We make display kits for adult hobbyists and sell them through model and gift dealers. Dealers are asking for an animal that moves, so we want a kit for a mechanical leopard that gallops in place on its own stand.

1. It must read as a gallop from across a shop. Left and right paws move out of step, and back, neck and tail join in. Each hind paw sweeps at least 150 mm and each fore paw at least 100 mm.
2. With everything moving, it fits a shelf bay 500 mm long, 180 mm wide and 250 mm high. It weighs at most 1.2 kg.
3. It stays upright on a surface tilted 10° in any direction.
4. It has several speeds, the fastest at least 30 strides a minute. It runs two hours on a charge and recharges within four hours from a 5 V USB-C lead, with plug bodies up to 12.35 x 6.5 mm.
5. People will pick it up by the head, neck or back. That must do no harm, nor must a 5 N pull on a paw or the tail in any direction. A 30 N knock on the side of a leg must leave no lasting bend.
6. If someone holds a paw, it stops by itself, undamaged.
7. The buyer builds it at a table with hex keys, a small screwdriver and spanner, glue and a hand clamp. We can do harder jobs before packing. The workings stay in view, and nothing cuts a hand.
8. It lives indoors, at 5 to 35 °C.
9. We expect to sell 200 a year.

We have a general light-engineering shop: lathes, mills, saws, welding, sheet cutting and folding, 3D printers, a router and finishing. Our usual suppliers cover castings, mouldings, plating, springs, fasteners, motors and electronics.

The designer's answer:

**One turn, one stride**

The paws run in the air, so the drive only has to move the leopard's own weight. The hard part is timing: four legs, a back, a neck and a tail must keep step for hours.

A motor at each leg would need position sensing on all four, and leads across moving joints. I use one motor and a row of equal spur gears instead. Module 1.25 with 28 teeth puts the shafts 35 mm apart. With 0.3 mm of backlash, a mesh loses 0.3/17.5 rad, about 1°, so front and rear cranks stay within about 2°. The middle gear makes both cranks turn the same way. Three 6 mm shafts carry the drive through to the far flank.

Each crank gear has its pin 18° off the line opposite the shaft's flat. Turned over for the other flank, the same gear puts its pin 36° out of step, so one part gives the gallop its left and right.

The simplest leg is a lever. At the hip's swing of 79°, a straight lever of 118 mm would sweep 150 mm, but it would go out and back on the same arc, like a pendulum. I want the paw to come forward folded and go back stretched. So each crank pin carries two rods: the lower swings the thigh, and the upper rocks a plate on the same axle. A tie from that rocker folds the shin, and a tendon from the thigh folds the foot. The crank radius is 12.5 mm. The hind paws then travel 186 mm and the fore paws 114 mm.

The back hinges on the rear crank shaft. An eccentric on the middle shaft, with a throw of 2 mm, works a rod on an arm of 17.7 mm, which flexes the back by about 13°. A second eccentric nods the neck. A stay parallel to the neck, with equal 14 mm arms, keeps the head level. A crossed rod from the chest rocks the tail as the back flexes.

**Gears, bars and armour at 200 a year**

Solid brass gears would look fine, but one disc 35 mm across and 7 mm wide weighs 57 g, and eight come to 460 g of my 1.2 kg. I print them in PLA. At the motor's stall torque of 0.24 N m the teeth carry 14 N. On the narrowest gear, 5.6 mm wide, that is 14/(5.6 × 1.25 × 0.35), about 6 MPa. The crank pin's seat leaves only 1.2 mm of rim under the teeth, so its steel sleeve is glued in with 0.1 mm of play; a press fit would spread the rim. The pin screws through the sleeve and seats on it, so the plastic isn't squeezed. The sleeve's 6 mm standoff passes the next gear's tips at 35 − 18.75 − 12.5 − 3 = 0.75 mm.

Frame plates and leg bars are 2 mm aluminium 5052, cut by laser, with the running holes reamed. I estimate 250 g of flat aluminium. In stainless, 2.9 times as dense, the kit would reach about 1.5 kg. At this volume a change of outline costs a new file, and no press tool or mould would earn its keep. The shapes must therefore be flat, or fold along straight lines.

The armour is half-hard brass sheet, 0.8 mm on body and head. Slots along the folds leave short bridges that bend easily and truly. The leg guards stand out at the sides, where knocks land, and are 1.5 mm thick.

At a typical linkage pivot a flanged brass bush is clamped to one bar, and the other bar swings on it. The bush's journal is 0.3 mm longer than the bar is thick, so the screw can be tightened fully while the joint stays free. Flanged ball bearings carry the gear shafts, and the rump hangs on two more on the rear shaft.

**Motor and supply**

I estimate that a greased stride asks 0.016 N m on average and 0.046 N m at most; run dry, the peak is 0.064 N m. The motor, a 298:1 micro gearmotor, is rated at 0.065 N m and turns at 40 rpm unloaded at 3 V. The controller's top duty of 0.8 on a 3.7 V cell gives just that 3 V. Five duties, from 0.4 to 0.8, give five speeds.

The motor lies across the chest, which is fixed to the stand, so its two leads run up a strut and cross no moving joint. The 0.5 Ah cell and the board sit in the base. The controller cuts the motor above 0.25 A, about 0.09 N m. A slow stall can stay under that current, so it also reads the motor's own voltage in short pauses.

**Keeping a tall cat upright**

The base rests on two rear pads only 7.6 mm from the middle. With the mass centre about 140 mm up, those alone would let it tip at 3°. Two outriggers bent out by 27° put the front feet 69 mm to each side. The tipping line then passes about 39 mm from the mass centre, which gives 15°.

**Order of building and repair**

Before packing we press in bearings, gear inserts, thigh sleeves and the spring pins that clock the cross beams. The buyer starts with the stand and chest, then hinges the rump by its shaft and the neck by its axle. The gears are pressed on in time with a clamp across both flanks. Each leg is built flat and slides onto its axle and crank pin; a collar and a nut hold it. The covers follow, and the base with its board and cell is closed last. With both fore legs and the motor's gear off, the motor comes out through a window in the left chest plate, and the cell drops out with its tray.

**Against the list**

- Gallop: met. The paws sweep 186 and 114 mm, left and right run 36° of crank apart, and back, neck and tail move.
- Shelf bay: met. It measures about 445 mm from the rearmost hind toe to the nose at its furthest, 153 mm over the feet and 224 mm high.
- Mass: estimated at 1.0 kg, to be weighed with the stronger legs.
- 10° tilt: 15° by estimate, to be tested.
- Speed: 40 × (1 − 0.016/0.24) = 37 strides a minute under load, but only about 32.5 at 3.3 V. That is too close to 30 to call on an estimated friction, so it is to be timed with the stronger legs; if it falls short, the top duty must rise.
- Two hours: the stride should take under 0.2 A, so 0.5 Ah lasts 2.5 hours. To be tested.
- Recharge: 0.25 A needs two hours plus the taper. To be timed. The 12.9 x 7.1 mm opening takes the largest plug.
- Lifting by the head: the stay keeps the head from turning, so 10 N there loads the neck as if at the head's hinge, 65 mm ahead of the shoulder. That puts 49 N on the neck rod, whose pull sits 13.2 mm from the axle. On the 2 mm throw that is 0.10 N m, inside the motor's stall torque. To be tried, as is lifting by the neck.
- Lifting by the back: 10 N on a flap's outer edge, 20 mm from the fold, would put 200 N mm and about 420 MPa into the 4.5 mm bridge beside it, and half-hard brass yields at about 360 MPa. So a stop meets each flap 8 mm from the fold. Its lip then carries 10 × 20/8 = 25 N at 5.5 mm from the plate, about 130 MPa if 10 mm of its length shares the load. The stop can't help against fingers hooked under the edges, but 5 N on each flap puts only 5 × 20 = 100 N mm, about 210 MPa, into that bridge. To be tried too.
- 5 N on a paw: with a hind leg taken as straight and pulled sideways, the bars reach about 140 MPa between their end eyes, under the 190 MPa yield. But the shin's knee eye has only 3.5 mm of metal left beside its bush, and 5 × 123 = 615 N mm gives about 260 MPa there if the tie takes no share. The thigh's hip eye has 4 mm left beside its sleeve, and 5 × 177 = 885 N mm gives about 330 MPa there if the rods take no share. Not met: the eyes must be made wider or thicker along with the bars. The eyes, the pivots, pulls in other directions and the tail are to be tested.
- 30 N knock: the hind guard's sheet sees about 270 MPa and holds, since its brass is half-hard. Behind the guards I am less sure. The 2 mm hind tie is twisted close to its limit, and a knock at a fore guard's far edge puts 1.5 N m into a 4 mm axle, about 250 MPa. 303 stainless yields at about 240 MPa, so both axles are 17-4PH stainless, bought aged and ground to size, which yields at about 1170 MPa. That also covers 30 N at the toes of a stretched hind leg, 177 mm from the hip: 5.3 N m, or about 880 MPa in the axle. Below the guards the leg itself fails: 30 N at a hind paw gives 6 × 140 = 840 MPa in the bars and a lasting bend. Not met: the leg bars, their pivots and sleeves must be made strong enough for 30 N at a paw, and tested with the axles, before release. In 5052 the bars would have to be √(840/190) = 2.1 times as thick, the knee eye √(6 × 260/190) = 2.9 times and the hip eye √(6 × 330/190) = 3.2 times, if the eyes keep their width. That moves all four layers of the leg, so the pivots, sleeves and crank pins have to be worked out with them.
- Held paw: to be tested at all five speeds.
- Table assembly: to be tried, above all pressing on the gears.
- Workings in view: met, with the gears and linkages open on both flanks.
- Safe edges: armour points are rounded to 0.6 mm and sheet parts are tumbled. To be checked by hand.
- Indoors at 5 to 35 °C: PLA softens at about 60 °C and a lithium cell may be charged from 0 to 45 °C, so both suit the range, but PLA gears won't survive a hot car or a sunny window. Whether the pressed-on gears creep loose at 35 °C is to be tested.

Two trade-offs remain. Clean folds need short bridges, which a hard push on the edge of a back flap would bend, and a hand lifting the leopard by its back presses just there. The price is a stop for each flap: a folded brass strip of about 7.5 g, held to the chest plate by the beams' own screws, whose lip lies 0.1 mm under the flap and ends 1.5 mm short of the gears. And a dry linkage uses nearly all of the motor's rating, so a tube of PTFE grease goes in the box.

The model still has the weaker leg bars, pivots and sleeves.

design.py (build123d, millimetres) builds the pieces and their assembly, and ends with product, the parts list, where each made piece names the folder of its shop programs. Its other words: bodies: what moves as one, the first standing still; joins: how the copies of a body hold; joints: a tree, each at 0 in the pose drawn; loops: pins that close a linkage; couples: gears, screws, belts and cables; cables: drawn only; order: each copy with the way it comes from, and how far; show: about six seconds of the product at work; yearly: how many are made in a year; spec: the ratings, loads, sizes and flows of such a product; drives: what moves each axis. Part 1 of 3:

FILE: design.py
"""Mechanical running leopard: a kit of flat bars, folded brass armour and printed gears that gallops on its stand."""

import math
from collections import defaultdict

from build123d import *


def polar(length, angle):
    return Vector(length, 0).rotate(Axis.Z, angle)


def heading(start, end):
    return math.degrees(math.atan2((end - start).Y, (end - start).X))


def on(origin, angle, *local):
    """A point of a link that lies at origin and points along angle."""
    return origin + Vector(*local).rotate(Axis.Z, angle)


def meet(first, first_length, second, second_length, hand=1):
    """Where two links from two pins meet; hand 1 is to the left of the line from the first pin to the second."""
    apart = (second - first).length
    along = (first_length**2 - second_length**2 + apart**2) / (2 * apart)
    return on(first, heading(first, second), along, hand * math.sqrt(first_length**2 - along**2))


def allowance(angle, thickness):
    return math.radians(abs(angle)) * thickness * (1 + K_FACTOR)


def row(start, pitch, count):
    return [start + k * pitch for k in range(count)]


# Places are (x, height) in the side view: the nose points to +x, and the left flank is +y.
ZERO = Vector(0, 0)
LEFT, RIGHT = 1, -1
SIDES = {LEFT: "left", RIGHT: "right"}

# Stock
BAR_T = 2
STAND_T = 3
BRASS_T = 0.8
GUARD_T = 1.5  # the guards stand out, and are thicker than the covers so that they bear a knock of 30 N
K_FACTOR = 0.38  # all bends have an inner radius of one thickness

# Screws
M3, M3_CORE, M3_CLEAR = 3, 2.5, 3.2
M2, M4 = 2, 4
MOUTH = 0.3  # chamfer of a tapped hole
LOCK_NUT_H, NUT_H, NUT_FLATS = 4, 2.4, 5.5
WASHER_D, WASHER_T = 7, 0.5
WIDE_WASHER_D, WIDE_WASHER_T = 9, 0.8
END_THREAD, END_DRILL = 7, 9  # depths of a blind M3 hole
EDGE = 0.3  # chamfer of turned pieces, bearing seats and axle holes
THIN_RING = 4  # a shorter ring has its bore chamfered at one end only

# Bushes are given by their steps, each (diameter, length), from the flange on
TAPER = 0.08  # a step ends in a lead-in of 15 degrees
BUSH_MOUTH = 0.2  # clears the fillet under a screw's head
METAL_TIGHT, PLASTIC_TIGHT = 0.03, 0.04  # press fits
GLUE_PLAY = 0.1  # of a round seat, for epoxy

# Pivots: a flanged bush is clamped to one bar, and the other bar swings on it under a flanged screw's head
PIVOT_D = 5  # tightened to 0.6 N m, the bush's end bears 130 MPa, under half of its yield
PIVOT_PLAY = 0.05
JOURNAL_D = PIVOT_D - PIVOT_PLAY
END_PLAY = 0.15  # a side, so that a bar 8% over its thickness still swings
BUSH_FLANGE_D, BUSH_FLANGE_T = 7, 0.5
JOURNAL_L = BAR_T + 2 * END_PLAY
LAYER = BAR_T + BUSH_FLANGE_T + END_PLAY
PIVOT_BUSH = [(BUSH_FLANGE_D, BUSH_FLANGE_T), (JOURNAL_D, JOURNAL_L)]
LONG_BUSH = [(BUSH_FLANGE_D, BUSH_FLANGE_T + LAYER), (JOURNAL_D, JOURNAL_L)]
EYE_R = 4.25
ROD_R = 2.25
BLEND_R = 1.5

# Across the body: the middle planes of the plates and of the four layers of a leg
FRAME_INSIDE = 26
FRAME_Y = (FRAME_INSIDE + BAR_T) / 2
FRAME_FACE = FRAME_Y + BAR_T / 2
LOIN_Y = FRAME_Y + BAR_T + WIDE_WASHER_T
SIDE_PLAY = 0.2  # of neck, head and tail, so that plates 8% over their thickness still swing
OUTER_Y = FRAME_Y + BAR_T + BUSH_FLANGE_T + SIDE_PLAY
OUTER_INSIDE = 2 * OUTER_Y - BAR_T
ROD_Y = FRAME_Y - LAYER
LEG_Y = [34.8 + k * LAYER for k in range(4)]

# Flanged ball bearings: the rump and the neck hang on them all the time
SHAFT_BEARING = dict(bore=6, outside=10, width=2.5, flange_d=11.2, flange_t=0.5)  # MF106
SHEAVE_BEARING = dict(bore=12, outside=18, width=4, flange_d=19.5, flange_t=0.8)  # F6701ZZ
RING_WALL = 0.15  # of the difference between outside and bore
SEAT_TIGHT = 0.01  # M7
SEAT_D, STRAP_D = SHAFT_BEARING["outside"] - SEAT_TIGHT, SHEAVE_BEARING["outside"] - SEAT_TIGHT
SEAT_R, STRAP_R = 7, 10.8

# Gear train
MODULE, TEETH, PRESSURE_ANGLE, BACKLASH = 1.25, 28, 20, 0.3
CENTRES = MODULE * TEETH
GEAR_FACE, GEAR_W, HUB_D, HUB_L = 29, 7, 12, 3.2
HUB_FACE = GEAR_FACE - GEAR_W - HUB_L  # 0.5 off the loin plate's bearing, and still free with plates 8% over their thickness
NOSE_D, NOSE_L = 8.5, 0.6  # a hub touches only the bearing's inner ring
GEAR_WINDOW_R, GEAR_WINDOW_W, GEAR_WINDOW_ARC = 10.8, 4.6, 44
PRINT_PLAY = 0.2
CRANK_R, CRANK_PIN_L = 12.5, 22
CRANK_SEAT_D, CRANK_SEAT_L = 4.5, GEAR_W + 0.1  # the pin's head seats on its sleeve, not on the gear
CRANK_FACE = LEG_Y[0] - BAR_T / 2 - END_PLAY
CRANK_STANDOFF_D = 6  # it passes the tips of the next gear's teeth, as the pin's head does
CRANK_SLEEVE = [(CRANK_STANDOFF_D, CRANK_FACE - GEAR_FACE), (CRANK_SEAT_D - GLUE_PLAY, CRANK_SEAT_L)]  # glued in, so that it doesn't spread the gear's thin rim
CRANK_BUSH = [(BUSH_FLANGE_D, LAYER - JOURNAL_L), (JOURNAL_D, JOURNAL_L)]  # it has a journal on each side of its flange
CRANK_BUSH_L = LAYER + JOURNAL_L
CRANK_LEAD = 18  # a gear turned over for the other flank puts its pin twice this far behind
REAR_SHAFT = Vector(0, 188)
TO_MIDDLE, TO_FRONT, TO_IDLER, TO_MOTOR = -32, 0, -66, -8
MIDDLE_SHAFT = REAR_SHAFT + polar(CENTRES, TO_MIDDLE)
FRONT_SHAFT = MIDDLE_SHAFT + polar(CENTRES, TO_FRONT)
IDLER = FRONT_SHAFT + polar(CENTRES, TO_IDLER)
MOTOR = IDLER + polar(CENTRES, TO_MOTOR)
SHAFT_D, SHAFT_PLAY, SHAFT_FLAT = SHAFT_BEARING["bore"], 0.02, 2.3  # the flat is measured from the axis
SHAFT_L = 2 * GEAR_FACE  # the end washers seat on the steel, so that the screws don't squeeze the gears
GEAR_BORE, GEAR_FLAT = SHAFT_D - SHAFT_PLAY - PLASTIC_TIGHT, SHAFT_FLAT - PLASTIC_TIGHT / 2  # pressed on up to the flat's shoulder, with no lash
SHAFT_RING_L, SHAFT_RING_BORE = HUB_FACE - FRAME_FACE - SHAFT_BEARING["flange_t"] - 2 * END_PLAY, SHAFT_D + 0.1
INSERT_SEAT_D = 8  # the idler and the motor gear each have a knurled insert
IDLER_BUSH_D, IDLER_BUSH_L = INSERT_SEAT_D + PLASTIC_TIGHT, GEAR_W + HUB_L
IDLER_PLAY = 0.08  # half of it is lost as the bush is pressed in
IDLER_SLEEVE = [(10, HUB_FACE - SIDE_PLAY - FRAME_FACE), (SHAFT_D - IDLER_PLAY, IDLER_BUSH_L + 2 * SIDE_PLAY)]
ECCENTRICITY, CHEEK_D, CHEEK_L = 2, 17, 5.5
ECCENTRIC = [(CHEEK_D, CHEEK_L), (13.5, 0.5), (SHEAVE_BEARING["bore"] + 0.01, SHEAVE_BEARING["width"])]  # k5 in the inner ring
ECCENTRIC_L = sum(length for _, length in ECCENTRIC)
SHEAVE_FACE = FRAME_INSIDE / 2 - 0.5
STRAP_Y = SHEAVE_FACE - SHEAVE_BEARING["flange_t"] - BAR_T / 2
ROD_BUSH = [(BUSH_FLANGE_D, 3.5), (JOURNAL_D, 3)]  # the long journal lets the rod follow its bearing
SET_SCREW_Y = SHEAVE_FACE - ECCENTRIC_L + CHEEK_L / 2
MIDDLE_FLAT_L = 5

# N20 gear motor
MOTOR_W, MOTOR_H, MOTOR_GEARBOX_L, MOTOR_CAN_L = 12, 10, 9, 15
MOTOR_SHAFT_D, MOTOR_SHAFT_FLAT, MOTOR_SHAFT_L = 3, 2.5, 10
MOTOR_BOSS_D, MOTOR_BOSS_H, MOTOR_SCREWS, MOTOR_TAGS = 4, 0.8, 9, 8
MOTOR_SHAFT_PLAY, MOTOR_SEAT_R = 0.02, 11
MOTOR_GEAR_W = 5.6  # narrower than the others, for the fore leg's screws pass over it
MOTOR_HUB_D, MOTOR_HUB_L = 10, 5.4
MOTOR_HUB = [(MOTOR_HUB_D, MOTOR_HUB_L), (INSERT_SEAT_D + PLASTIC_TIGHT, MOTOR_GEAR_W)]


def in_mesh(driver, toward, about):
    """The angle nearest to about at which a gear's teeth lie in the gaps of its driver."""
    pitch = 360 / TEETH
    fit = 2 * toward + 180 - driver - pitch / 2
    return fit + pitch * round((about - fit) / pitch)


REAR_ANGLE = 147
MIDDLE_ANGLE = in_mesh(REAR_ANGLE, TO_MIDDLE, 232)  # the rump is high while the hind paws swing forward
FRONT_ANGLE = in_mesh(MIDDLE_ANGLE, TO_FRONT, 344)
IDLER_ANGLE = in_mesh(FRONT_ANGLE, TO_IDLER, 0)
MOTOR_ANGLE = in_mesh(IDLER_ANGLE, TO_MOTOR, 90)

# Covers: a point of the top face, its slope, and the places of the screws along it
RUMP_TOP, RUMP_SLOPE, RUMP_SCREWS, RUMP_FLAP = Vector(1, 207.5), 10.5, (-38, -15.5), 42
BACK_TOP, BACK_SLOPE, BACK_SCREWS, BACK_FLAP = Vector(9, 201), -8, (20, 95), 33
NECK_TOP, NECK_SLOPE, NECK_SCREWS, NECK_FLAP = Vector(112.5, 186.5), 20, (15, 64), 45
CROWN_TOP, CROWN_SLOPE, CROWN_SCREW, TEMPLE_FLAP = Vector(183.5, 222), -23, 35.5, 42
THROAT, JAW_SLOPE = Vector(208, 175), -57  # the underside of the jaw
RUMP_SLOTS, RUMP_VENTS = row(-57.6, 5, 2), row(-49, 5.1, 5)
BACK_WINDOWS, BACK_VENTS, FIN_LOUVRES = row(29, 5.4, 11), row(17.3, 4.8, 5), row(85, 4.7, 3)
NECK_WINDOWS = row(26.3, 5.9, 5)
SKIRT_LOUVRES, CHEEK_LOUVRES, JAW_SLOTS, SHIN_LOUVRES = row(9, 8.5, 5), row(25.5, 5.6, 3), row(7, 5, 3), row(-4.5, 4, 3)
SLIT_W = 1.8
HEM, HEM_ANGLE = Vector(8.5, 29), -4  # the neck's skirts hang from this line
BROW_FOLD, BRIDGE_FOLD, NOSE_FOLD, CHEEK_FOLD, LIP_FOLD = 58, 74, 86.5, 30.5, 8
BROW_ANGLE, BRIDGE_ANGLE, NOSE_ANGLE, LIP_ANGLE = -67, 34, -81, -70
FOLD_Y = 13.5
SKIRT_TUCK, CHEEK_TUCK = 2, 6  # they lean inward by these angles
STOP_FOLD, STOP_L = 19, 4  # a tab under each skirt bears on the neck plate when a hand grips the neck
BACK_STOP_W, BACK_STOP_FOLD, BACK_STOP_TOP = 83, 4.55, 9.3  # a strip on each chest plate bears the back's flap: its lip lies 0.1 under the flap, ends 1.5 off the gears, and leaves the way to the motor gear's set screw free
FOLD_SLOT_W = 1.4
TIP_R = 0.6  # the points of the armour are rounded, so that they don't cut
LAND = 0.8  # an outline crosses a fold squarely, this far to each side
COVER_WASHER_D, COVER_WASHER_TOP, COVER_WASHER_H = 12, 9.6, 3.2
COVER_HOLE = 3.8  # takes up the scatter of beams and bends
COVER_ARC_R, COVER_ARC_W, COVER_ARC_FROM, COVER_ARC_TO = 8, 2, 55, 80
KNOB_D, KNOB_TOP, KNOB_H = 10, 9, 7.5
SUNK_HEAD_D = 6.72  # ISO 10642 M3
POST_L, RUMP_POST_L, BROW_POST_L = 6, 8, 5  # male-female standoffs
POST_STUD_L, POST_THREADS = 6, {BROW_POST_L: 3.5, POST_L: 4.5, RUMP_POST_L: 6}
BEAM_W = 8
BEAM_PIN_D, BEAM_PIN_L, BEAM_PIN_OUT, BEAM_PIN_AT, BEAM_PIN_HOLE = 1.5, 8, 1.8, 2.4, 1.6  # a spring pin in one corner clocks each beam
SPACER_D = 7
BEAM_DROP = BRASS_T + POST_L + BEAM_W / 2
RUMP_BEAMS = [on(RUMP_TOP, RUMP_SLOPE, x, POST_L - RUMP_POST_L - BEAM_DROP) for x in RUMP_SCREWS]
BACK_BEAMS = [on(BACK_TOP, BACK_SLOPE, x, -BEAM_DROP) for x in BACK_SCREWS]
NECK_BEAMS = [on(NECK_TOP, NECK_SLOPE, x, -BEAM_DROP) for x in NECK_SCREWS]
HEAD_BEAM = on(CROWN_TOP, CROWN_SLOPE, CROWN_SCREW, -BEAM_DROP)

# Ears, measured from the top of the crown
EAR_REAR, EAR_FRONT, EAR_FLOOR = 12.5, 39.5, JOURNAL_L  # a pivot bush in the floor takes the screw's force
EAR_DROP = 16
EAR_SECTION = [(0.2, -1.3), (13, -1.3), (23.5, -10.8), (23.5, -29), (21, -29), (21, -EAR_DROP), (FRAME_FACE, -EAR_DROP), (FRAME_FACE, -5.8), (12.5, -4), (0.2, -4)]
EAR_ROOT = [(27.3, 15.2, -3.8), (36.3, 15.2, -3.8), (38.4, 17.5, -5.9), (36.5, 22.3, -10.2), (26, 22.3, -10.2)]
EAR_TIP = Vector(29, 23, 4.5)

# Skeleton
HIP, HIP_AXLE_L = Vector(-65, 174), 107
SHOULDER, SHOULDER_AXLE_L = Vector(125, 158), 102
AXLE_D = 4  # an axle slides through both plates by hand, and its two collars keep it there
CHAMFERED_SEATS = (SEAT_D, STRAP_D, AXLE_D)
NECK_SEAT_D, NECK_BORE = 6, 4.05
NECK_BUSH = [(8, BUSH_FLANGE_T), (NECK_SEAT_D + METAL_TIGHT, BAR_T)]
SLEEVE_D, THIGH_SEAT_D, ROCKER_D = 8, 7, 6  # a sleeve is its thigh's long hub, and the rocker swings on its end
THIGH_R, ROCKER_R = 5.5, 5
SLEEVE_END = LEG_Y[1] - BAR_T / 2
SLEEVE_STEPS = [(THIGH_SEAT_D + METAL_TIGHT, BAR_T + BUSH_FLANGE_T), (ROCKER_D - PIVOT_PLAY, JOURNAL_L)]
HIP_SLEEVE = [(SLEEVE_D, SLEEVE_END - FRAME_FACE - END_PLAY), *SLEEVE_STEPS]
SHOULDER_SLEEVE = [(SLEEVE_D, SLEEVE_END - OUTER_Y - BAR_T / 2 - END_PLAY), *SLEEVE_STEPS]
COLLAR_D, COLLAR_L, COLLAR_SCREWS = 10, 6, (-45, 45)
HEAD_PIVOT, HEAD_SCREW_L = Vector(190, 195), 40
HEAD_TUBE_L = OUTER_INSIDE - 2 * (BUSH_FLANGE_T + JOURNAL_L)
BROW_BEND = allowance(BROW_ANGLE, BRASS_T) / 2
BROW = on(CROWN_TOP, CROWN_SLOPE, BROW_FOLD - BROW_BEND, -2 * BRASS_T) + Vector(BRASS_T, 0)  # the inside of the upright face starts here
BROW_SCREW_DROP = 10  # the face is screwed to the jaw's beam
JAW_SCREW = BROW - Vector(BROW_POST_L + BEAM_W / 2, BROW_SCREW_DROP)
HEAD_BEAMS, HEAD_BEAM_SLOPES = [HEAD_BEAM, JAW_SCREW], [CROWN_SLOPE, -90]
KEEL = [Vector(52, 122), Vector(57, 143)]
BREAST = Vector(95, 118)
PELVIS_SPACER = Vector(-76, 167)

# Rods inside the body
SPINE_SHEAVE = MIDDLE_SHAFT + polar(-ECCENTRICITY, MIDDLE_ANGLE)
SPINE_PIN = Vector(-2.5, 170.5)
NECK_SHEAVE = FRONT_SHAFT + polar(-ECCENTRICITY, FRONT_ANGLE)
NECK_PIN = Vector(119, 171)
STAY_ARM = polar(14, -50)  # equal at both ends, so that the head stays level
STAY_ANCHOR, STAY_PIN = SHOULDER + STAY_ARM, HEAD_PIVOT + STAY_ARM
TAIL_ANCHOR, TAIL_PIN = Vector(6.5, 197), Vector(-75.5, 178.5)

# Tail
TAIL_PIVOT, TAIL_SLOPE, TAIL_SCREWS = Vector(-74, 195.5), 25, (0, -21)
TAIL_BAR = Vector(-92.5, 167.5)
BLOCK_REAR, BLOCK_FRONT, BLOCK_W, BLOCK_TOP, BLOCK_H = -32.5, 7, 12, 4, 15
TAIL_D, FERRULE_D, FERRULE_OUT, FERRULE_IN, TAIL_DROP, TAIL_PITCH = 4, 5, 12.5, 27, 6, 1.2
TAIL_SET_SCREWS = (-16.5, -8.5)
SOCKET_D, SOCKET_L = FERRULE_D + 0.1, FERRULE_IN + 2
TAIL_CURVE = [(-14, 1, 1), (-27, 3, 2), (-36, 4, 4), (-42, 0, 8), (-45, -6, 14), (-45, -12, 23)]  # from the ferrule
TAIL_RING_L = BUSH_FLANGE_T + JOURNAL_L
TAIL_SPACER_L = (OUTER_INSIDE - BLOCK_W) / 2 - TAIL_RING_L

# Legs. Each pin is given in its own link, which points along +x from its upper joint
# A paw comes forward folded and goes back stretched: the hind ones travel 186 and lift 11 and 23, the fore ones travel 114 and lift 15
HIND = dict(
    name="Hind", axle=HIP, shaft=REAR_SHAFT, flat=REAR_ANGLE, hand=1, joints=("hip", "knee", "hock"), sleeve=("Hip sleeve", HIP_SLEEVE), collar=90,
    upper_rod=73.5, lower_rod=67, tie=78.5, tendon=57,
    rocker_top=Vector(27.5, 0), rocker_heel=polar(22, 45), tie_bow=Vector(19, -5.5),
    thigh=54, thigh_rod=polar(20, -8), thigh_tendon=Vector(36, -2),
    shin=52, shin_tie=Vector(40, -1), foot=56, foot_tendon=Vector(-9.5, -7.5), toe_angle=25,
    tie_y=LEG_Y[1], tendon_y=LEG_Y[2], foot_y=LEG_Y[0], shin_plate=20, nuts_out=(),
    guard=Vector(10, -20.5), guard_angle=17, guard_block=14, guard_edge=18.5, guard_louvres=row(37.5, 6.5, 3), guard_on="tie",
)
FORE = dict(
    name="Fore", axle=SHOULDER, shaft=FRONT_SHAFT, flat=FRONT_ANGLE, hand=-1, joints=("shoulder", "elbow", "wrist"), sleeve=("Shoulder sleeve", SHOULDER_SLEEVE), collar=135,
    upper_rod=68, lower_rod=56, tie=74.5, tendon=55,
    rocker_top=Vector(27, 0), rocker_heel=polar(16, -63), tie_bow=Vector(12, 7.5),
    thigh=64, thigh_rod=polar(21, -3), thigh_tendon=Vector(41, 5),
    shin=40, shin_tie=polar(32, 41), foot=28, foot_tendon=polar(10, 130), toe_angle=0,
    tie_y=LEG_Y[3], tendon_y=LEG_Y[0], foot_y=LEG_Y[1], shin_plate=19.5, nuts_out=("rod", "sinew"),  # their low heads pass 3 off the gears
    guard=Vector(-10.5, 25), guard_angle=22, guard_block=25, guard_edge=16, guard_louvres=row(12, 6.5, 4), guard_on="thigh",
)
ROD_BOSS_AT, ROD_BOSS_R, ROD_BOSS_HOLE = 18, 3.4, 2.5
BONE_SLOT_W = 2.2
TOE = [((0, 0), 4.2), ((8, 0.8), 3.4), ((15, -2.6), 0.9)]
TOE_GAP, PAW_STUD_L = 2, 20
SHIN_PLATE_SCREWS = 18
GUARD_BLOCK_L, GUARD_BLOCK_H, GUARD_BLOCK_W, GUARD_BLOCK_LIFT = 20, 8, 6, 4.5
GUARD_SCREWS, LUG_SCREWS = (-7, 7), (-3, 3)  # along the block: two screws hold the guard, and two hold the block to its bar
GUARD_Y = LEG_Y[1] - BAR_T / 2 - GUARD_BLOCK_W / 2
GUARD_RIDGE, GUARD_RIDGE_ANGLE, GUARD_LAND, GUARD_SLOT_W = 6.2, 15, 1.6, 2.8

PAD_D, PAD_H, PAD_Y = 8, 2.2, 7.6
BASE_TOP, BASE_WALL = 29, 2
BASE_BEAMS, BASE_BEAM_SLOPES = [Vector(x, PAD_H + BASE_WALL + BEAM_W / 2) for x in (-45, 5)], [90, -90]
BASE_PLAY = 0.4  # shell and tray are clamped to the rear beam; at the front each has this play, and rides on a peg
BASE_REAR = BASE_BEAMS[0].X - BEAM_W / 2 - 2 * BASE_WALL
BASE_FRONT = BASE_BEAMS[1].X + BEAM_W / 2 + 2 * (BASE_WALL + BASE_PLAY)
BASE_MIDDLE = (BASE_REAR + BASE_FRONT) / 2
PEG_D, PEG_L, PEG_EDGE = 6, 5, 0.2
BASE_BEAM_L = 2 * FRAME_FACE
BASE_HOLE = (5.5, 6.3)  # depths of thread and drill: the cross hole is blind, so that no screw can reach the cell
STRUT_Y = FRAME_FACE + STAND_T / 2
STRUT_R = 4.5
OUTRIGGER_BEND, OUTRIGGER_ANGLE, OUTRIGGER_L = 14, 27, 106
FOOT_D, FOOT_TIP_D, FOOT_H, FOOT_SEAT, FOOT_HOLE, FOOT_SINK, FOOT_WASHER = 12, 10, 6, 2.2, 3.3, 6.8, 8.4
CABLE_TIES = (0.35, 0.62)  # along the left strut
WIRE_D = 1.2

# Supply
CELL_L, CELL_W, CELL_T, CELL_ROOM, TRAY_WALL = 37, 25, 6, 0.5, 1.6
FOAM_L, FOAM_W, FOAM_T = 25, 20, 2.2  # 3 thick when free; it keeps the cell still, and gives way as the cell swells
CELL_X, CELL_Z = (BASE_BEAMS[0].X + BASE_BEAMS[1].X) / 2, PAD_H + BASE_WALL + FOAM_T
TRAY_H, TRAY_KEY_W = 11.2, 8  # a key at its front lets the tray in one way only
BOARD_L, BOARD_W, BOARD_T, BOARD_Z = 62, 25, 1.6, 20
BOARD_HOLES = [(x, y) for x in (-27, 27) for y in (-9.3, 9.3)]
BOARD_HOLE_D, BOARD_POST_D, BOARD_PILOT_D = 2.4, 5.6, 1.7
BUTTON_AT, SWITCH_AT, LAMP_AT, MOTOR_PLUG_AT, CELL_PLUG_AT = (-4, -6), (8, -7), (-11, 8.5), (8, 7.5), (16.5, 0)
BUTTON_OPENING, SWITCH_OPENING, PLUG_OPENING = 8, (9, 5), (7.4, 7)  # room for a fingertip, and for a JST PH plug
USB_OPENING = (12.9, 7.1, 0.5)  # takes the largest USB-C plug, 12.35 x 6.5, even with square corners


# ---------------------------------------------------------------- sketch and sheet features

def eyes(radius, *places, mode=Mode.ADD):
    with Locations(*places):
        Circle(radius, mode=mode)


def holes(diameter, *places):
    eyes(diameter / 2, *places, mode=Mode.SUBTRACT)


def chain(*knots, mode=Mode.ADD):
    """Round-ended tapered bars through knots of (place, radius)."""
    for (a, a_r), (b, b_r) in zip(knots, knots[1:]):
        a, b = Vector(a), Vector(b)
        way, flare = heading(a, b), math.degrees(math.acos((a_r - b_r) / (b - a).length))
        a1, a2, b1, b2 = (p + polar(r, way + s * flare) for p, r in ((a, a_r), (b, b_r)) for s in (1, -1))
        with BuildLine() as rim:
            Line(a1, b1)
            ThreePointArc(b1, b + polar(b_r, way), b2)
            Line(b2, a2)
            ThreePointArc(a2, a - polar(a_r, way), a1)
        add(Face(rim.wire()), mode=mode)


def shape(points, mode=Mode.ADD):
    points = [Vector(p) for p in points]
    clockwise = sum(a.cross(b).Z for a, b in zip(points, points[1:] + points[:1])) < 0
    Polygon(*(points[::-1] if clockwise else points), align=None, mode=mode)


def panel(*knots):
    """A closed plate with a round corner at each knot."""
    shape([place for place, _ in knots])
    chain(*knots, knots[0])


def window(radius, *corners):
    shape(corners, Mode.SUBTRACT)
    chain(*[(p, radius) for p in (*corners, corners[0])], mode=Mode.SUBTRACT)


def slot(start, end, width):
    chain((start, width / 2), (end, width / 2), mode=Mode.SUBTRACT)


def blend(builder, radius=BLEND_R):
    """Rounds the inside corners where bars and eyes run into each other."""
    def sharp(corner):
        ways = [e.tangent_at(k) for e in builder.edges() for k in (0, 1) if (e.position_at(k) - Vector(corner)).length < 1e-4]
        return abs(ways[0].dot(ways[1])) < 0.97
    if corners := [v for v in builder.vertices() if sharp(v)]:
        fillet(corners, radius)


def blunt(builder):
    """Rounds the points of an outline."""
    face = builder.face()
    def pointed(corner):
        one, other = [e.tangent_at(k) * (1 - 2 * k) for e in face.edges() for k in (0, 1) if (e.position_at(k) - Vector(corner)).length < 1e-4]
        return one.get_angle(other) < 100 and face.is_inside(Vector(corner) + (one + other) * 0.1)
    fillet([v for v in builder.vertices() if pointed(v)], TIP_R)


def plate(sketch, origin=ZERO, thickness=BAR_T):
    with BuildPart() as piece:
        extrude(sketch.moved(Pos(-origin)), thickness, dir=(0, 0, 1))
        if seats := [e for e in piece.edges().filter_by(GeomType.CIRCLE) if e.is_closed and round(2 * e.radius, 2) in CHAMFERED_SEATS]:
            chamfer(seats, EDGE)
    return piece.part


def both(points):
    """A whole outline from its half at +y."""
    return [*points, *[(x, -y) for x, y in reversed(points)]]


def vents(points, *places):
    """Cuts a window at each place, and its mirror image across the middle line."""
    for dx, dy in places or [(0, 0)]:
        for side in SIDES:
            shape([(x + dx, side * (y + dy)) for x, y in points], Mode.SUBTRACT)


def fold_slots(spans, origin=Vector(0, FOLD_Y), angle=0, sides=SIDES, width=FOLD_SLOT_W):
    """Slots along a fold leave short bridges, which bend easily."""
    for start, end in spans:
        ends = [on(origin, angle, x, 0) for x in (start + width / 2, end - width / 2)]
        for side in sides:
            slot(*[(p.X, side * p.Y) for p in ends], width)


def folds(start, end, angle, sides=SIDES):
    """A fold and its mirror image. What lies left of a fold's line turns up by its angle."""
    (x0, y0, *_), (x1, y1, *_) = start, end
    return [(Vector(x0, y0), Vector(x1, y1), angle) if side > 0 else (Vector(x1, -y1), Vector(x0, -y0), angle) for side in sides]


def folded(blank, bends, thickness=BRASS_T):
    """Bends a flat blank. The panel at the origin stays flat, and a panel's own bend comes before those that it carries."""
    frames = [Plane((a + b) / 2, x_dir=b - a, z_dir=(0, 0, 1)) for a, b, _ in bends]
    zones = [Face.make_rect((b - a).length, allowance(angle, thickness), frame) for frame, (a, b, angle) in zip(frames, bends)]
    panels = list((blank - zones).faces())
    poses = {min(range(len(panels)), key=lambda k: panels[k].distance_to(ZERO)): Location()}
    bridges = []
    for frame, zone, (start, end, angle) in zip(frames, zones, bends):
        half, centre = allowance(angle, thickness) / 2, 2 * thickness if angle > 0 else -thickness
        beside = [k for k, p in enumerate(panels) if p.distance_to(zone) < 1e-4]
        parent = next(poses[k] for k in beside if k in poses) * frame.location
        for k in beside:
            poses.setdefault(k, parent * Pos(0, -half, centre) * Rot(angle, 0, 0) * Pos(0, -half, -centre) * frame.location.inverse())
        for bridge in (Edge.make_line(start, end) & blank).edges():
            middle = frame.to_local_coords(bridge.center()).X
            section = Face.make_rect(bridge.length, thickness, Plane.XZ.shift_origin((middle, 0, thickness / 2)).offset(half))
            bridges.append((section.moved(parent), Axis((0, -half, centre), (angle, 0, 0)).located(parent), abs(angle)))
    with BuildPart() as piece:
        for k, pose in poses.items():
            extrude(panels[k].moved(pose), thickness, dir=Plane(pose).z_dir)
        for section, axis, angle in bridges:
            revolve(section, axis, angle)
    return piece.part


def turned(profile):
    """Revolves a profile of (radius, z) about z."""
    with BuildSketch(Plane.XZ) as half:
        shape(profile)
    revolve(half.sketch, Axis.Z)


def tapped(place, depth=None, drill=None, size=M3, core=M3_CORE):
    """A tapped hole from a plane down its -z: through if drill is left out, else blind with the drill's point."""
    profile = [(0, 0), (size / 2 + MOUTH, 0), (size / 2, -MOUTH), (size / 2, -depth)]
    profile += [(core / 2, -depth), (core / 2, -drill), (0, -drill - 0.3 * core)] if drill else [(0, -depth)]
    with BuildSketch(Plane(place.origin, x_dir=place.x_dir, z_dir=-place.y_dir)) as half:
        shape(profile)
    revolve(half.sketch, Axis(place.origin, place.z_dir), mode=Mode.SUBTRACT)


def tapped_ends(length):
    for side in (1, -1):
        tapped(Plane((0, 0, side * length / 2), z_dir=(0, 0, side)), END_THREAD, END_DRILL)


def drilled(diameter, depth):
    """A blind hole along +z, with the drill's point."""
    Cylinder(diameter / 2, depth, align=(Align.CENTER, Align.CENTER, Align.MIN), mode=Mode.SUBTRACT)
    with Locations((0, 0, depth)):
        Cone(diameter / 2, 0, 0.3 * diameter, align=(Align.CENTER, Align.CENTER, Align.MIN), mode=Mode.SUBTRACT)


def set_screw_hole(height, angle=0, start=0):
    """A radial M3 hole in a hub."""
    with Locations(Plane(polar(start, angle) + Vector(0, 0, height), z_dir=polar(1, angle))):
        Cylinder(M3 / 2, CHEEK_D, align=(Align.CENTER, Align.CENTER, Align.MIN), mode=Mode.SUBTRACT)


def beam_pins(beams, slopes):
    """Where a pair of beams is clocked: each by a lower corner, on the side of the other."""
    return [on(place, slope, way * BEAM_PIN_AT, -BEAM_PIN_AT) for place, slope, way in zip(beams, slopes, (1, -1))]


# ---------------------------------------------------------------- frame

def chest_plate(side):
    with BuildSketch() as outline:
        panel((REAR_SHAFT, SEAT_R), (BACK_BEAMS[1], 5.5), ((108, 159), 3), (SHOULDER, 6.5), (STAY_ANCHOR, EYE_R),
              (MOTOR, MOTOR_SEAT_R), (BREAST, 5), (KEEL[0], 5), (MIDDLE_SHAFT, 7.5))
        chain((REAR_SHAFT, SEAT_R), (TAIL_ANCHOR, EYE_R))
        blend(outline, 1)
        window(2, (41, 180), (54, 178), (53, 164), (41, 164))
        window(2, (77, 176), (93, 174), (103, 150), (91, 147), (77, 158))
        window(2, (42, 156), (68, 156), (68, 153), (48, 151), (46, 147))
        window(2, (62, 125), (65, 135), (70, 129), (87, 127), (84, 123))
        holes(SEAT_D, REAR_SHAFT, MIDDLE_SHAFT, FRONT_SHAFT)
        holes(AXLE_D, SHOULDER)
        holes(PIVOT_D, TAIL_ANCHOR if side == LEFT else STAY_ANCHOR)
        holes(M3_CLEAR, *BACK_BEAMS, *KEEL, BREAST)
        if side == LEFT:
            window(2, *[MOTOR + Vector(x, y) for x, y in ((-5, -4), (5, -4), (5, 4), (-5, 4))])  # the motor goes in and out here
        else:
            holes(M3_CLEAR, IDLER)
            holes(BEAM_PIN_HOLE, *beam_pins(BACK_BEAMS, [BACK_SLOPE] * 2))
            holes(MOTOR_BOSS_D + 0.2, MOTOR)  # N20 face: boss 4, two M1.6 screws 9 apart
            holes(1.8, *[MOTOR + Vector(s * MOTOR_SCREWS / 2, 0) for s in (1, -1)])
    return plate(outline.sketch, REAR_SHAFT)


def make_left_chest_plate():
    return chest_plate(LEFT)


def make_right_chest_plate():
    return chest_plate(RIGHT)


def make_loin_plate():
    with BuildSketch() as outline:
        panel((REAR_SHAFT, SEAT_R), (RUMP_BEAMS[1], 4.5), (RUMP_BEAMS[0], 4.5), (SPINE_PIN, EYE_R))
        blend(outline)
        window(1.5, (-22, 184), (-11, 183), (-8, 175))
        holes(SEAT_D, REAR_SHAFT)
        holes(M3_CLEAR, *RUMP_BEAMS, SPINE_PIN)
    return plate(outline.sketch, REAR_SHAFT)


def make_pelvis_plate():
    with BuildSketch() as outline:
        panel((RUMP_BEAMS[1], 4.5), (RUMP_BEAMS[0], 4.5), ((-64, 184), 3), (HIP, 5), ((-40, 177), 4))
        chain(((-64, 184), 3), (TAIL_PIVOT, EYE_R))
        chain((HIP, 5), (PELVIS_SPACER, EYE_R))
        blend(outline)
        window(1.5, (-57, 177), (-57, 181), (-43, 183), (-42, 179))
        holes(AXLE_D, HIP)
        holes(PIVOT_D, TAIL_PIVOT)
        holes(M3_CLEAR, *RUMP_BEAMS, PELVIS_SPACER)
        holes(BEAM_PIN_HOLE, *beam_pins(RUMP_BEAMS, [RUMP_SLOPE] * 2))
    return plate(outline.sketch, HIP)


def make_tail_plate():
    screws = [on(TAIL_PIVOT, TAIL_SLOPE, x, 0) for x in TAIL_SCREWS]
    with BuildSketch() as outline:
        panel((screws[0], EYE_R), (screws[1], EYE_R), (TAIL_BAR, EYE_R), (TAIL_PIN, EYE_R))
        chain((TAIL_PIVOT, EYE_R), ((-63.5, 198.5), 2.5))
        blend(outline)
        window(1.5, (-88, 184), (-83, 187), (-88, 176))
        holes(PIVOT_D, TAIL_PIN)
        holes(M3_CLEAR, *screws, TAIL_BAR)
    return plate(outline.sketch, TAIL_PIVOT)


def make_neck_plate():
    with BuildSketch() as outline:
        panel((SHOULDER, 6), (NECK_PIN, EYE_R), (NECK_BEAMS[0], 4.5), (NECK_BEAMS[1], 4.5), (HEAD_PIVOT, 4.5))
        blend(outline)
        window(2, (131, 168), (137, 176), (146, 181), (146, 174))
        window(2, (154, 178), (154, 184), (168, 190), (171, 188))
        holes(NECK_SEAT_D, SHOULDER)
        holes(M3_CLEAR, *NECK_BEAMS, HEAD_PIVOT, NECK_PIN)
        holes(BEAM_PIN_HOLE, *beam_pins(NECK_BEAMS, [NECK_SLOPE] * 2))
    return plate(outline.sketch, SHOULDER)


def make_head_plate():
    with BuildSketch() as outline:
        panel((HEAD_PIVOT, 4.5), (HEAD_BEAM, 4.5), (JAW_SCREW, 4.5), (STAY_PIN, EYE_R))
        window(1.5, (200, 192), (207, 192), (217, 188), (207, 187))
        holes(PIVOT_D, HEAD_PIVOT, STAY_PIN)
        holes(M3_CLEAR, *HEAD_BEAMS)
        holes(BEAM_PIN_HOLE, *beam_pins(HEAD_BEAMS, HEAD_BEAM_SLOPES))
    return plate(outline.sketch, HEAD_PIVOT)


def body_rod(start, end, via=(), sheave=False, radius=ROD_R):
    with BuildSketch() as outline:
        chain(*[(p, radius) for p in (start, *via, end)])
        eyes(STRAP_R if sheave else EYE_R, start)
        eyes(EYE_R, end)
        blend(outline)
        holes(STRAP_D if sheave else M3_CLEAR, start)
        holes(PIVOT_D if sheave else M3_CLEAR, end)
    return plate(outline.sketch, start)


def make_spine_rod():
    return body_rod(SPINE_SHEAVE, SPINE_PIN, sheave=True, radius=2.75)


def make_neck_rod():
    return body_rod(NECK_SHEAVE, NECK_PIN, [(104, 166.5)], sheave=True, radius=2.75)  # passes under the front beam


def make_tail_rod():
    return body_rod(TAIL_ANCHOR, TAIL_PIN, [(-9, 200.5), (-41, 194.7)], radius=2)  # passes over the rump's beams


def make_head_stay():
    return body_rod(STAY_ANCHOR, STAY_PIN)


def beam(length, cross_hole=(BEAM_W,)):
    with BuildPart() as piece:
        Box(BEAM_W, BEAM_W, length)
        tapped_ends(length)
        tapped(Plane((0, BEAM_W / 2, 0), z_dir=(0, 1, 0)), *cross_hole)
        for end in (1, -1):  # the pin goes in at either end
            with Locations(Plane((BEAM_PIN_AT, -BEAM_PIN_AT, end * length / 2), z_dir=(0, 0, -end))):
                drilled(BEAM_PIN_D, BEAM_PIN_L - BEAM_PIN_OUT)
    return piece.part


def make_frame_beam():
    return beam(FRAME_INSIDE)


def make_neck_beam():
    return beam(OUTER_INSIDE)


def make_base_beam():
    return beam(BASE_BEAM_L, BASE_HOLE)


def round_bar(diameter, length, threaded=False):
    with BuildPart() as piece:
        Cylinder(diameter / 2, length)
        chamfer(piece.edges().filter_by(GeomType.CIRCLE), EDGE)
        if threaded:
            tapped_ends(length)
    return piece.part


def make_frame_spacer():
    return round_bar(SPACER_D, FRAME_INSIDE, threaded=True)


def make_tail_bar():
    return round_bar(SPACER_D, OUTER_INSIDE, threaded=True)


def axle(length):
    return round_bar(AXLE_D - PIVOT_PLAY, length)


def make_hip_axle():
    return axle(HIP_AXLE_L)


def make_shoulder_axle():
    return axle(SHOULDER_AXLE_L)


def ring(diameter, bore, length, edge=EDGE):
    with BuildPart() as piece:
        Cylinder(diameter / 2, length, align=(Align.CENTER, Align.CENTER, Align.MIN))
        Hole(bore / 2)
        if edge:
            mouths, rims = piece.edges().filter_by(GeomType.CIRCLE).group_by(SortBy.RADIUS)
            chamfer([*rims, *mouths.sort_by(Axis.Z)[length < THIN_RING:]], edge)
    return piece.part


def make_head_tube():
    return ring(SPACER_D, M3_CLEAR, HEAD_TUBE_L)


def make_tail_spacer():
    return ring(SPACER_D, M3_CLEAR, TAIL_SPACER_L)


def make_tail_ring():
    return ring(SPACER_D, M3_CLEAR, TAIL_RING_L)


def make_toe_spacer():
    return ring(SPACER_D, M3_CLEAR, TOE_GAP)


def make_shaft_ring():
    return ring(NOSE_D, SHAFT_RING_BORE, SHAFT_RING_L)


def make_collar():
    with BuildPart() as collar:
        add(ring(COLLAR_D, AXLE_D, COLLAR_L))
        for angle in COLLAR_SCREWS:
            set_screw_hole(COLLAR_L / 2, angle)
    return collar.part


def stepped(steps):
    """The outside of a bush, as (diameter, z) from the top of its flange on."""
    points, z = [steps[0]], steps[0][1]
    for diameter, length in steps[1:]:
        points += [(diameter, z), (diameter, z + length - EDGE), (diameter - 2 * TAPER, z + length)]
        z += length
    return points


def bush(steps, bore=M3_CLEAR, faced=False):
    """A faced bush has both edges of its flange's end chamfered too."""
    outside, flange_r, bore_r = [(d / 2, z) for d, z in stepped(steps)], steps[0][0] / 2, bore / 2
    length = outside[-1][1]
    back = [(bore_r, EDGE), (bore_r + EDGE, 0), (flange_r - EDGE, 0), (flange_r, EDGE)] if faced else [(bore_r, 0), (flange_r, 0)]
    with BuildPart() as piece:
        turned([*back, *outside, (bore_r + BUSH_MOUTH, length), (bore_r, length - BUSH_MOUTH)])
    return piece.part


def make_pivot_bush():
    return bush(PIVOT_BUSH)


def make_long_bush():
    return bush(LONG_BUSH)


def make_rod_bush():
    return bush(ROD_BUSH)


def make_neck_bush():
    return bush(NECK_BUSH, NECK_BORE)


def make_idler_sleeve():
    return bush(IDLER_SLEEVE)


def make_hip_sleeve():
    return bush(HIP_SLEEVE, AXLE_D, faced=True)


def make_shoulder_sleeve():
    return bush(SHOULDER_SLEEVE, AXLE_D, faced=True)


def make_crank_sleeve():
    return bush(CRANK_SLEEVE, M3, faced=True)  # tapped through


def make_crank_bush():
    """Both rods of a leg swing on it, and its flange is captive between them."""
    with BuildPart() as piece:
        add(bush(CRANK_BUSH))
        turned([(M3_CLEAR / 2, 0), (JOURNAL_D / 2, 0), (JOURNAL_D / 2, EDGE - JOURNAL_L), (JOURNAL_D / 2 - TAPER, -JOURNAL_L), (M3_CLEAR / 2, -JOURNAL_L)])
    return piece.part


# ---------------------------------------------------------------- drive

SHAFT_FLATS = [(-SHAFT_L / 2 - 1, -HUB_FACE), (SET_SCREW_Y - MIDDLE_FLAT_L / 2, SET_SCREW_Y + MIDDLE_FLAT_L / 2), (HUB_FACE, SHAFT_L / 2 + 1)]


def make_gear_shaft():
    with BuildPart() as shaft:
        add(round_bar(SHAFT_D - SHAFT_PLAY, SHAFT_L, threaded=True))
        for start, end in SHAFT_FLATS:
            with Locations((SHAFT_FLAT, 0, start)):
                Box(SHAFT_D, SHAFT_D, end - start, align=(Align.MIN, Align.CENTER, Align.MIN), mode=Mode.SUBTRACT)
    return shaft.part


def make_eccentric():
    with BuildPart() as eccentric:
        turned([(0, 0), (CHEEK_D / 2 - EDGE, 0), (CHEEK_D / 2, EDGE), *[(d / 2, z) for d, z in stepped(ECCENTRIC)], (0, ECCENTRIC_L)])
        with Locations((ECCENTRICITY, 0, ECCENTRIC_L)):
            CounterSinkHole(SHAFT_D / 2, SHAFT_D / 2 + EDGE, counter_sink_angle=90)
        set_screw_hole(CHEEK_L / 2, start=ECCENTRICITY)
    return eccentric.part


def gear(bore, flat=None, hub=(), width=GEAR_W, crank=False):
    """An involute spur gear; its outer face lies on z = 0 and its flat faces +x. hub lists (diameter, length) from its inner face."""
    pitch_r = CENTRES / 2
    base_r, root_r, tip_r = pitch_r * math.cos(math.radians(PRESSURE_ANGLE)), pitch_r - 1.25 * MODULE, pitch_r + MODULE
    involute = lambda r: math.degrees(math.tan(math.acos(base_r / r)) - math.acos(base_r / r))
    half = lambda r: 90 / TEETH - math.degrees(BACKLASH / 4 / pitch_r) + involute(pitch_r) - involute(max(r, base_r))
    flank = lambda r, tooth, side: polar(r, tooth * 360 / TEETH + side * half(r))
    with BuildPart() as piece:
        with BuildSketch():
            with BuildLine():
                for k in range(TEETH):
                    for side in (1, -1):
                        Line(flank(root_r, k, side), flank(base_r, k, side))
                        ThreePointArc(*[flank(r, k, side) for r in (base_r, pitch_r, tip_r)])
                    RadiusArc(flank(tip_r, k, -1), flank(tip_r, k, 1), -tip_r)
                    RadiusArc(flank(root_r, k, 1), flank(root_r, k + 1, -1), -root_r)
            make_face()
            for middle in (90, 180, 270):
                arc = Edge.make_circle(GEAR_WINDOW_R, start_angle=180 - CRANK_LEAD + middle - GEAR_WINDOW_ARC / 2, end_angle=180 - CRANK_LEAD + middle + GEAR_WINDOW_ARC / 2)
                SlotArc(arc, GEAR_WINDOW_W, mode=Mode.SUBTRACT)
            if crank:
                holes(CRANK_SEAT_D, polar(CRANK_R, 180 - CRANK_LEAD))
        extrude(amount=width)
        for diameter, length in hub:
            Cylinder(diameter / 2, width + length, align=(Align.CENTER, Align.CENTER, Align.MIN))
        with BuildSketch():
            Circle(bore / 2)
            if flat:
                with Locations((flat, 0)):
                    Rectangle(bore, bore, align=(Align.MIN, Align.CENTER), mode=Mode.SUBTRACT)
        extrude(amount=width + HUB_L, mode=Mode.SUBTRACT)
        mouth = min(piece.faces().sort_by(Axis.Z)[-1].inner_wires(), key=lambda wire: wire.center().length)
        chamfer(mouth.edges(), EDGE)
    return piece.part


def make_flank_gear():
    return gear(GEAR_BORE, GEAR_FLAT, [(HUB_D, HUB_L - NOSE_L), (NOSE_D, HUB_L)], crank=True)


def make_idler_gear():
    return gear(INSERT_SEAT_D, hub=[(HUB_D, HUB_L)])


def make_idler_bush():
    return ring(IDLER_BUSH_D, SHAFT_D, IDLER_BUSH_L)  # its knurl is drawn smooth


def make_motor_gear():
    return gear(INSERT_SEAT_D, width=MOTOR_GEAR_W)


def make_motor_hub():
    with BuildPart() as hub:  # N20 shaft: 3, 2.5 over its flat
        add(bush(MOTOR_HUB, MOTOR_SHAFT_D, faced=True))  # its knurl is drawn smooth
        set_screw_hole(MOTOR_HUB_L / 2)
    return hub.part


# ---------------------------------------------------------------- legs

def drive_rod(length, end_hole=M3_CLEAR):
    with BuildSketch() as outline:
        chain((ZERO, ROD_R), ((length, 0), ROD_R))
        eyes(EYE_R, ZERO, (length, 0))
        eyes(ROD_BOSS_R, (ROD_BOSS_AT, 0))
        blend(outline)
        holes(PIVOT_D, ZERO)
        holes(ROD_BOSS_HOLE, (ROD_BOSS_AT, 0))
        holes(end_hole, (length, 0))
    return plate(outline.sketch)


def make_hind_upper_rod():
    return drive_rod(HIND["upper_rod"])


def make_hind_lower_rod():
    return drive_rod(HIND["lower_rod"])


def make_fore_upper_rod():
    return drive_rod(FORE["upper_rod"])


def make_fore_lower_rod():
    return drive_rod(FORE["lower_rod"], PIVOT_D)


def rocker(leg):
    corners = [ZERO, leg["rocker_top"], leg["rocker_heel"]]
    middle = sum(corners, ZERO) / 3
    with BuildSketch() as outline:
        panel(*zip(corners, (ROCKER_R, EYE_R, EYE_R)))
        window(1.5, *[middle + (p - middle) * 0.45 for p in corners])
        holes(ROCKER_D, ZERO)
        holes(PIVOT_D, corners[1])
        holes(PIVOT_D if leg["tie_y"] < LEG_Y[2] else M3_CLEAR, corners[2])
    return plate(outline.sketch)


def make_hind_rocker():
    return rocker(HIND)


def make_fore_rocker():
    return rocker(FORE)


def guard_lugs(leg):
    """The screws that hold a guard's block to its bar."""
    return [on(leg["guard"], leg["guard_angle"], leg["guard_block"] + x, leg["hand"] * GUARD_BLOCK_LIFT) for x in LUG_SCREWS]


def make_hind_thigh():
    knee, rod, tendon = Vector(HIND["thigh"], 0), HIND["thigh_rod"], HIND["thigh_tendon"]
    with BuildSketch() as outline:
        panel((ZERO, THIGH_R), (rod, EYE_R), (tendon, EYE_R), (knee, EYE_R), ((22, 3), 4))
        blend(outline)
        slot((8, 0), (13.5, 0.3), BONE_SLOT_W + 0.8)
        slot((25.5, 1), (30, 0.7), BONE_SLOT_W + 1.8)
        slot((42, 0), (48, 0), BONE_SLOT_W + 0.8)
        holes(THIGH_SEAT_D, ZERO)
        holes(PIVOT_D, rod)
        holes(M3_CLEAR, tendon, knee)
    return plate(outline.sketch)

def make_fore_thigh():
    elbow, rod, tendon, lugs = Vector(FORE["thigh"], 0), FORE["thigh_rod"], FORE["thigh_tendon"], guard_lugs(FORE)
    with BuildSketch() as outline:
        panel((ZERO, THIGH_R), (elbow, EYE_R), (tendon, EYE_R))
        panel(((24, 3), 3), ((34, 4), 3), (lugs[1], EYE_R), (lugs[0], EYE_R))  # the guard's bracket
        blend(outline)
        window(1.5, (24.5, 8), (29, 7), (17.5, 24))
        slot((8.5, 0.3), (15, 0.6), BONE_SLOT_W + 1.8)
        slot((47.5, 1.7), (57.5, 0.5), BONE_SLOT_W + 0.8)
        holes(THIGH_SEAT_D, ZERO)
        holes(M3_CLEAR, rod, tendon, elbow, *lugs)
    return plate(outline.sketch)


def tie(leg):
    end = Vector(leg["tie"], 0)
    lugs = guard_lugs(leg) if leg["guard_on"] == "tie" else []
    with BuildSketch() as outline:
        chain((ZERO, ROD_R), (leg["tie_bow"], 2.75), (end, ROD_R))
        eyes(EYE_R, ZERO, end)
        if lugs:
            panel((leg["tie_bow"], 2.5), *[(lug, EYE_R) for lug in lugs], (leg["tie_bow"] * 0.8 + end * 0.2, 2.5))
        blend(outline)
        holes(M3_CLEAR if leg["tie_y"] < LEG_Y[2] else PIVOT_D, ZERO, end, *lugs)
    return plate(outline.sketch)


def make_hind_tie():
    return tie(HIND)


def make_fore_tie():
    return tie(FORE)


def tendon(leg):
    end = Vector(leg["tendon"], 0)
    with BuildSketch() as outline:
        chain((ZERO, 2), (end, 2))
        eyes(EYE_R, ZERO, end)
        blend(outline)
        holes(PIVOT_D, ZERO)
        holes(PIVOT_D if leg["tendon_y"] > leg["foot_y"] else M3_CLEAR, end)
    return plate(outline.sketch)


def make_hind_tendon():
    return tendon(HIND)


def make_fore_tendon():
    return tendon(FORE)


def shin_screws(leg):
    return [Vector(leg["shin_plate"] + s * SHIN_PLATE_SCREWS / 2, 0) for s in (-1, 1)]


def make_hind_shin():
    hock, pin = Vector(HIND["shin"], 0), HIND["shin_tie"]
    with BuildSketch() as outline:
        chain((ZERO, EYE_R), (hock, EYE_R))
        eyes(EYE_R, pin)
        blend(outline)
        holes(PIVOT_D, ZERO, pin, hock)
        holes(M2, *shin_screws(HIND))
    return plate(outline.sketch)


def make_fore_shin():
    wrist, pin = Vector(FORE["shin"], 0), FORE["shin_tie"]
    with BuildSketch() as outline:
        chain((pin, EYE_R), (ZERO, 4.5), (wrist, EYE_R))
        blend(outline)
        slot(pin * 0.35, pin * 0.8, BONE_SLOT_W + 0.8)
        holes(PIVOT_D, ZERO, wrist)
        holes(M3_CLEAR, pin)
        holes(M2, *shin_screws(FORE))
    return plate(outline.sketch)


def foot(leg):
    """The bar from hock or wrist to the paw, with its heel and the middle toe."""
    paw, heel = Vector(leg["foot"], 0), leg["foot_tendon"]
    with BuildSketch() as outline:
        chain((heel, EYE_R), (ZERO, EYE_R), (paw, 3.3))
        chain(*[(on(paw, leg["toe_angle"], *p), r) for p, r in TOE])
        blend(outline)
        slot((7, 0), paw - Vector(7, 0), BONE_SLOT_W)
        holes(M3_CLEAR, ZERO, paw)
        holes(PIVOT_D if leg["foot_y"] > leg["tendon_y"] else M3_CLEAR, heel)
    return plate(outline.sketch)


def make_hind_foot():
    return foot(HIND)


def make_fore_foot():
    return foot(FORE)


def make_toe():
    with BuildSketch() as outline:
        chain(*TOE)
        blend(outline)
        holes(M3_CLEAR, ZERO)
    return plate(outline.sketch)


def make_shin_plate():
    with BuildSketch() as outline:
        shape([(-13, -3.5), (13, -3.5), (15, 1), (11, 6), (-4, 10), (-10, 12.5), (-9, 9), (-14.5, 5)])
        blunt(outline)
        for x in SHIN_LOUVRES:
            shape([(x + 1, -1), (x + 2.8, -1), (x + 0.2, 5.5), (x - 1.6, 5.5)], Mode.SUBTRACT)
        holes(M2 + 0.2, (-SHIN_PLATE_SCREWS / 2, 0), (SHIN_PLATE_SCREWS / 2, 0))
    return plate(outline.sketch, thickness=BRASS_T)


def make_guard_block():
    with BuildPart() as block:
        Box(GUARD_BLOCK_L, GUARD_BLOCK_W, GUARD_BLOCK_H, align=(Align.CENTER, Align.CENTER, Align.MIN))
        for x in GUARD_SCREWS:
            tapped(Plane((x, 0, 0), z_dir=(0, 0, -1)), GUARD_BLOCK_H)
        for x in LUG_SCREWS:
            tapped(Plane((x, GUARD_BLOCK_W / 2, GUARD_BLOCK_LIFT), z_dir=(0, 1, 0)), GUARD_BLOCK_W)
    return block.part


# ---------------------------------------------------------------- armour: each blank gives its flat outline and its folds

def guard_blank(leg, hand):
    """A guard wraps round the back of a thigh or the front of an upper arm, and ends in a shield outside the leg. x runs down the leg."""
    flip = lambda points: [(x, hand * y) for x, y in points]
    ridge, edge, land = GUARD_RIDGE, leg["guard_edge"], GUARD_LAND
    with BuildSketch() as blank:
        if leg is HIND:
            shape(flip([(3.5, -11.5), (12, -9.5), (48, -10), (57, -12), (60, -5.5), (36, -5.5), (31, -1), (31, ridge + LAND), (36, 11.5), (58, 11.5), (60, edge - land), (60, edge + land),
                        (63, 29), (57, 31), (61, 41), (48, 53), (44, 49), (34, 51), (23.5, 45), (31, 36), (32, 28), (27, 24.5), (25, edge + land), (25, edge - land),
                        (22, 15.5), (3.5, 15), (2, ridge + LAND), (2, ridge - LAND)]))
            blunt(blank)
            shape(flip([(10, 10), (14.5, 10), (15.5, 12.5), (11.5, 12.8)]), Mode.SUBTRACT)
            shape(flip([(23, -7.5), (29, -7.5), (27.5, -3.5), (23, -3.5)]), Mode.SUBTRACT)
            shape(flip([(5.5, -8.5), (8, -7.5), (7.5, -3.5), (5, -4.5)]), Mode.SUBTRACT)
            spans, eye = [(44, 52)], (39, 43)
        else:
            shape(flip([(3, -3.3), (38, -3.3), (43, 1), (43, ridge + LAND), (44, edge - land), (44, edge + land), (47, 27), (43, 29), (44, 41), (32, 54), (24, 61),
                        (22, 53), (13, 48), (11, 41), (2, 31), (6, 24), (3, edge + land), (3, edge - land), (0, 10), (0, ridge - LAND)]))
            blunt(blank)
            spans, eye = [(11, 19), (28, 36)], (26, 44)
        for x in leg["guard_louvres"]:
            shape(flip([(x + dx, edge + dy) for dx, dy in ((0, 6.5), (2.2, 6.5), (4.7, 16.5), (2.5, 16.5))]), Mode.SUBTRACT)
        shape(flip([(eye[0] + dx, eye[1] + dy) for dx, dy in ((-6, 0), (-2, 4), (6, 3), (11, -2), (2, -2.5))]), Mode.SUBTRACT)
        fold_slots(spans, Vector(0, edge), sides=[hand], width=GUARD_SLOT_W)
        holes(M3_CLEAR, *[(leg["guard_block"] + x, 0) for x in GUARD_SCREWS])
    return blank.sketch, folds((-1, ridge), (45, ridge), GUARD_RIDGE_ANGLE, [hand]) + folds((2, edge), (62, edge), 90 - GUARD_RIDGE_ANGLE, [hand])


def make_left_hind_guard():
    return folded(*guard_blank(HIND, 1), GUARD_T)


def make_right_hind_guard():
    return folded(*guard_blank(HIND, -1), GUARD_T)


def make_left_fore_guard():
    return folded(*guard_blank(FORE, -1), GUARD_T)


def make_right_fore_guard():
    return folded(*guard_blank(FORE, 1), GUARD_T)


def cover_screws(places):
    """The two screw holes of a cover, each with a pair of arcs on its outer side."""
    holes(COVER_HOLE, *[(x, 0) for x in places])
    middle, half = (COVER_ARC_FROM + COVER_ARC_TO) / 2, (COVER_ARC_TO - COVER_ARC_FROM) / 2
    with BuildLine() as rim:
        inner, outer = [CenterArc(ZERO, radius, -half, 2 * half) for radius in (COVER_ARC_R, COVER_ARC_R + COVER_ARC_W)]
        for end in (0, 1):
            Line(inner @ end, outer @ end)
    for x, angle in zip(places, (180 - middle, middle)):
        for side in SIDES:
            add(Face(rim.wire()).moved(Location((x, 0), side * angle)), mode=Mode.SUBTRACT)


def back_windows(places):
    vents([(0, 3.7), (2.8, 3.7), (2.8, 6.8), (0, 8.1)], *[(x, 0) for x in places])


def rump_blank():
    with BuildSketch() as blank:
        shape(both([(-67.3, 3.3), (-61, FOLD_Y - LAND), (-61, FOLD_Y + LAND), (-57, 23.5), (-25, 27.5), (-21, 21.3), (-1.5, 20),
                    (0, FOLD_Y + LAND), (0, FOLD_Y - LAND), (1.3, 11.5), (1.3, 7.5), (0.3, 6)]))
        blunt(blank)
        shape(both([(-64.3, 3.2), (-61, 6.5)]), Mode.SUBTRACT)
        for x in RUMP_SLOTS:
            shape(both([(x, 6), (x + 2.1, 8)]), Mode.SUBTRACT)
        for k, x in enumerate(RUMP_VENTS):
            vents([(0, 20), (2.3, 20), (2, 21.6 + 0.6 * k), (-0.3, 21.4 + 0.6 * k)], (x, 0))
        cover_screws(RUMP_SCREWS)
        fold_slots([(-56, -33), (-28.5, -6)])
    return blank.sketch, folds((-63, FOLD_Y), (2, FOLD_Y), -RUMP_FLAP)


def make_rump_cover():
    return folded(*rump_blank())
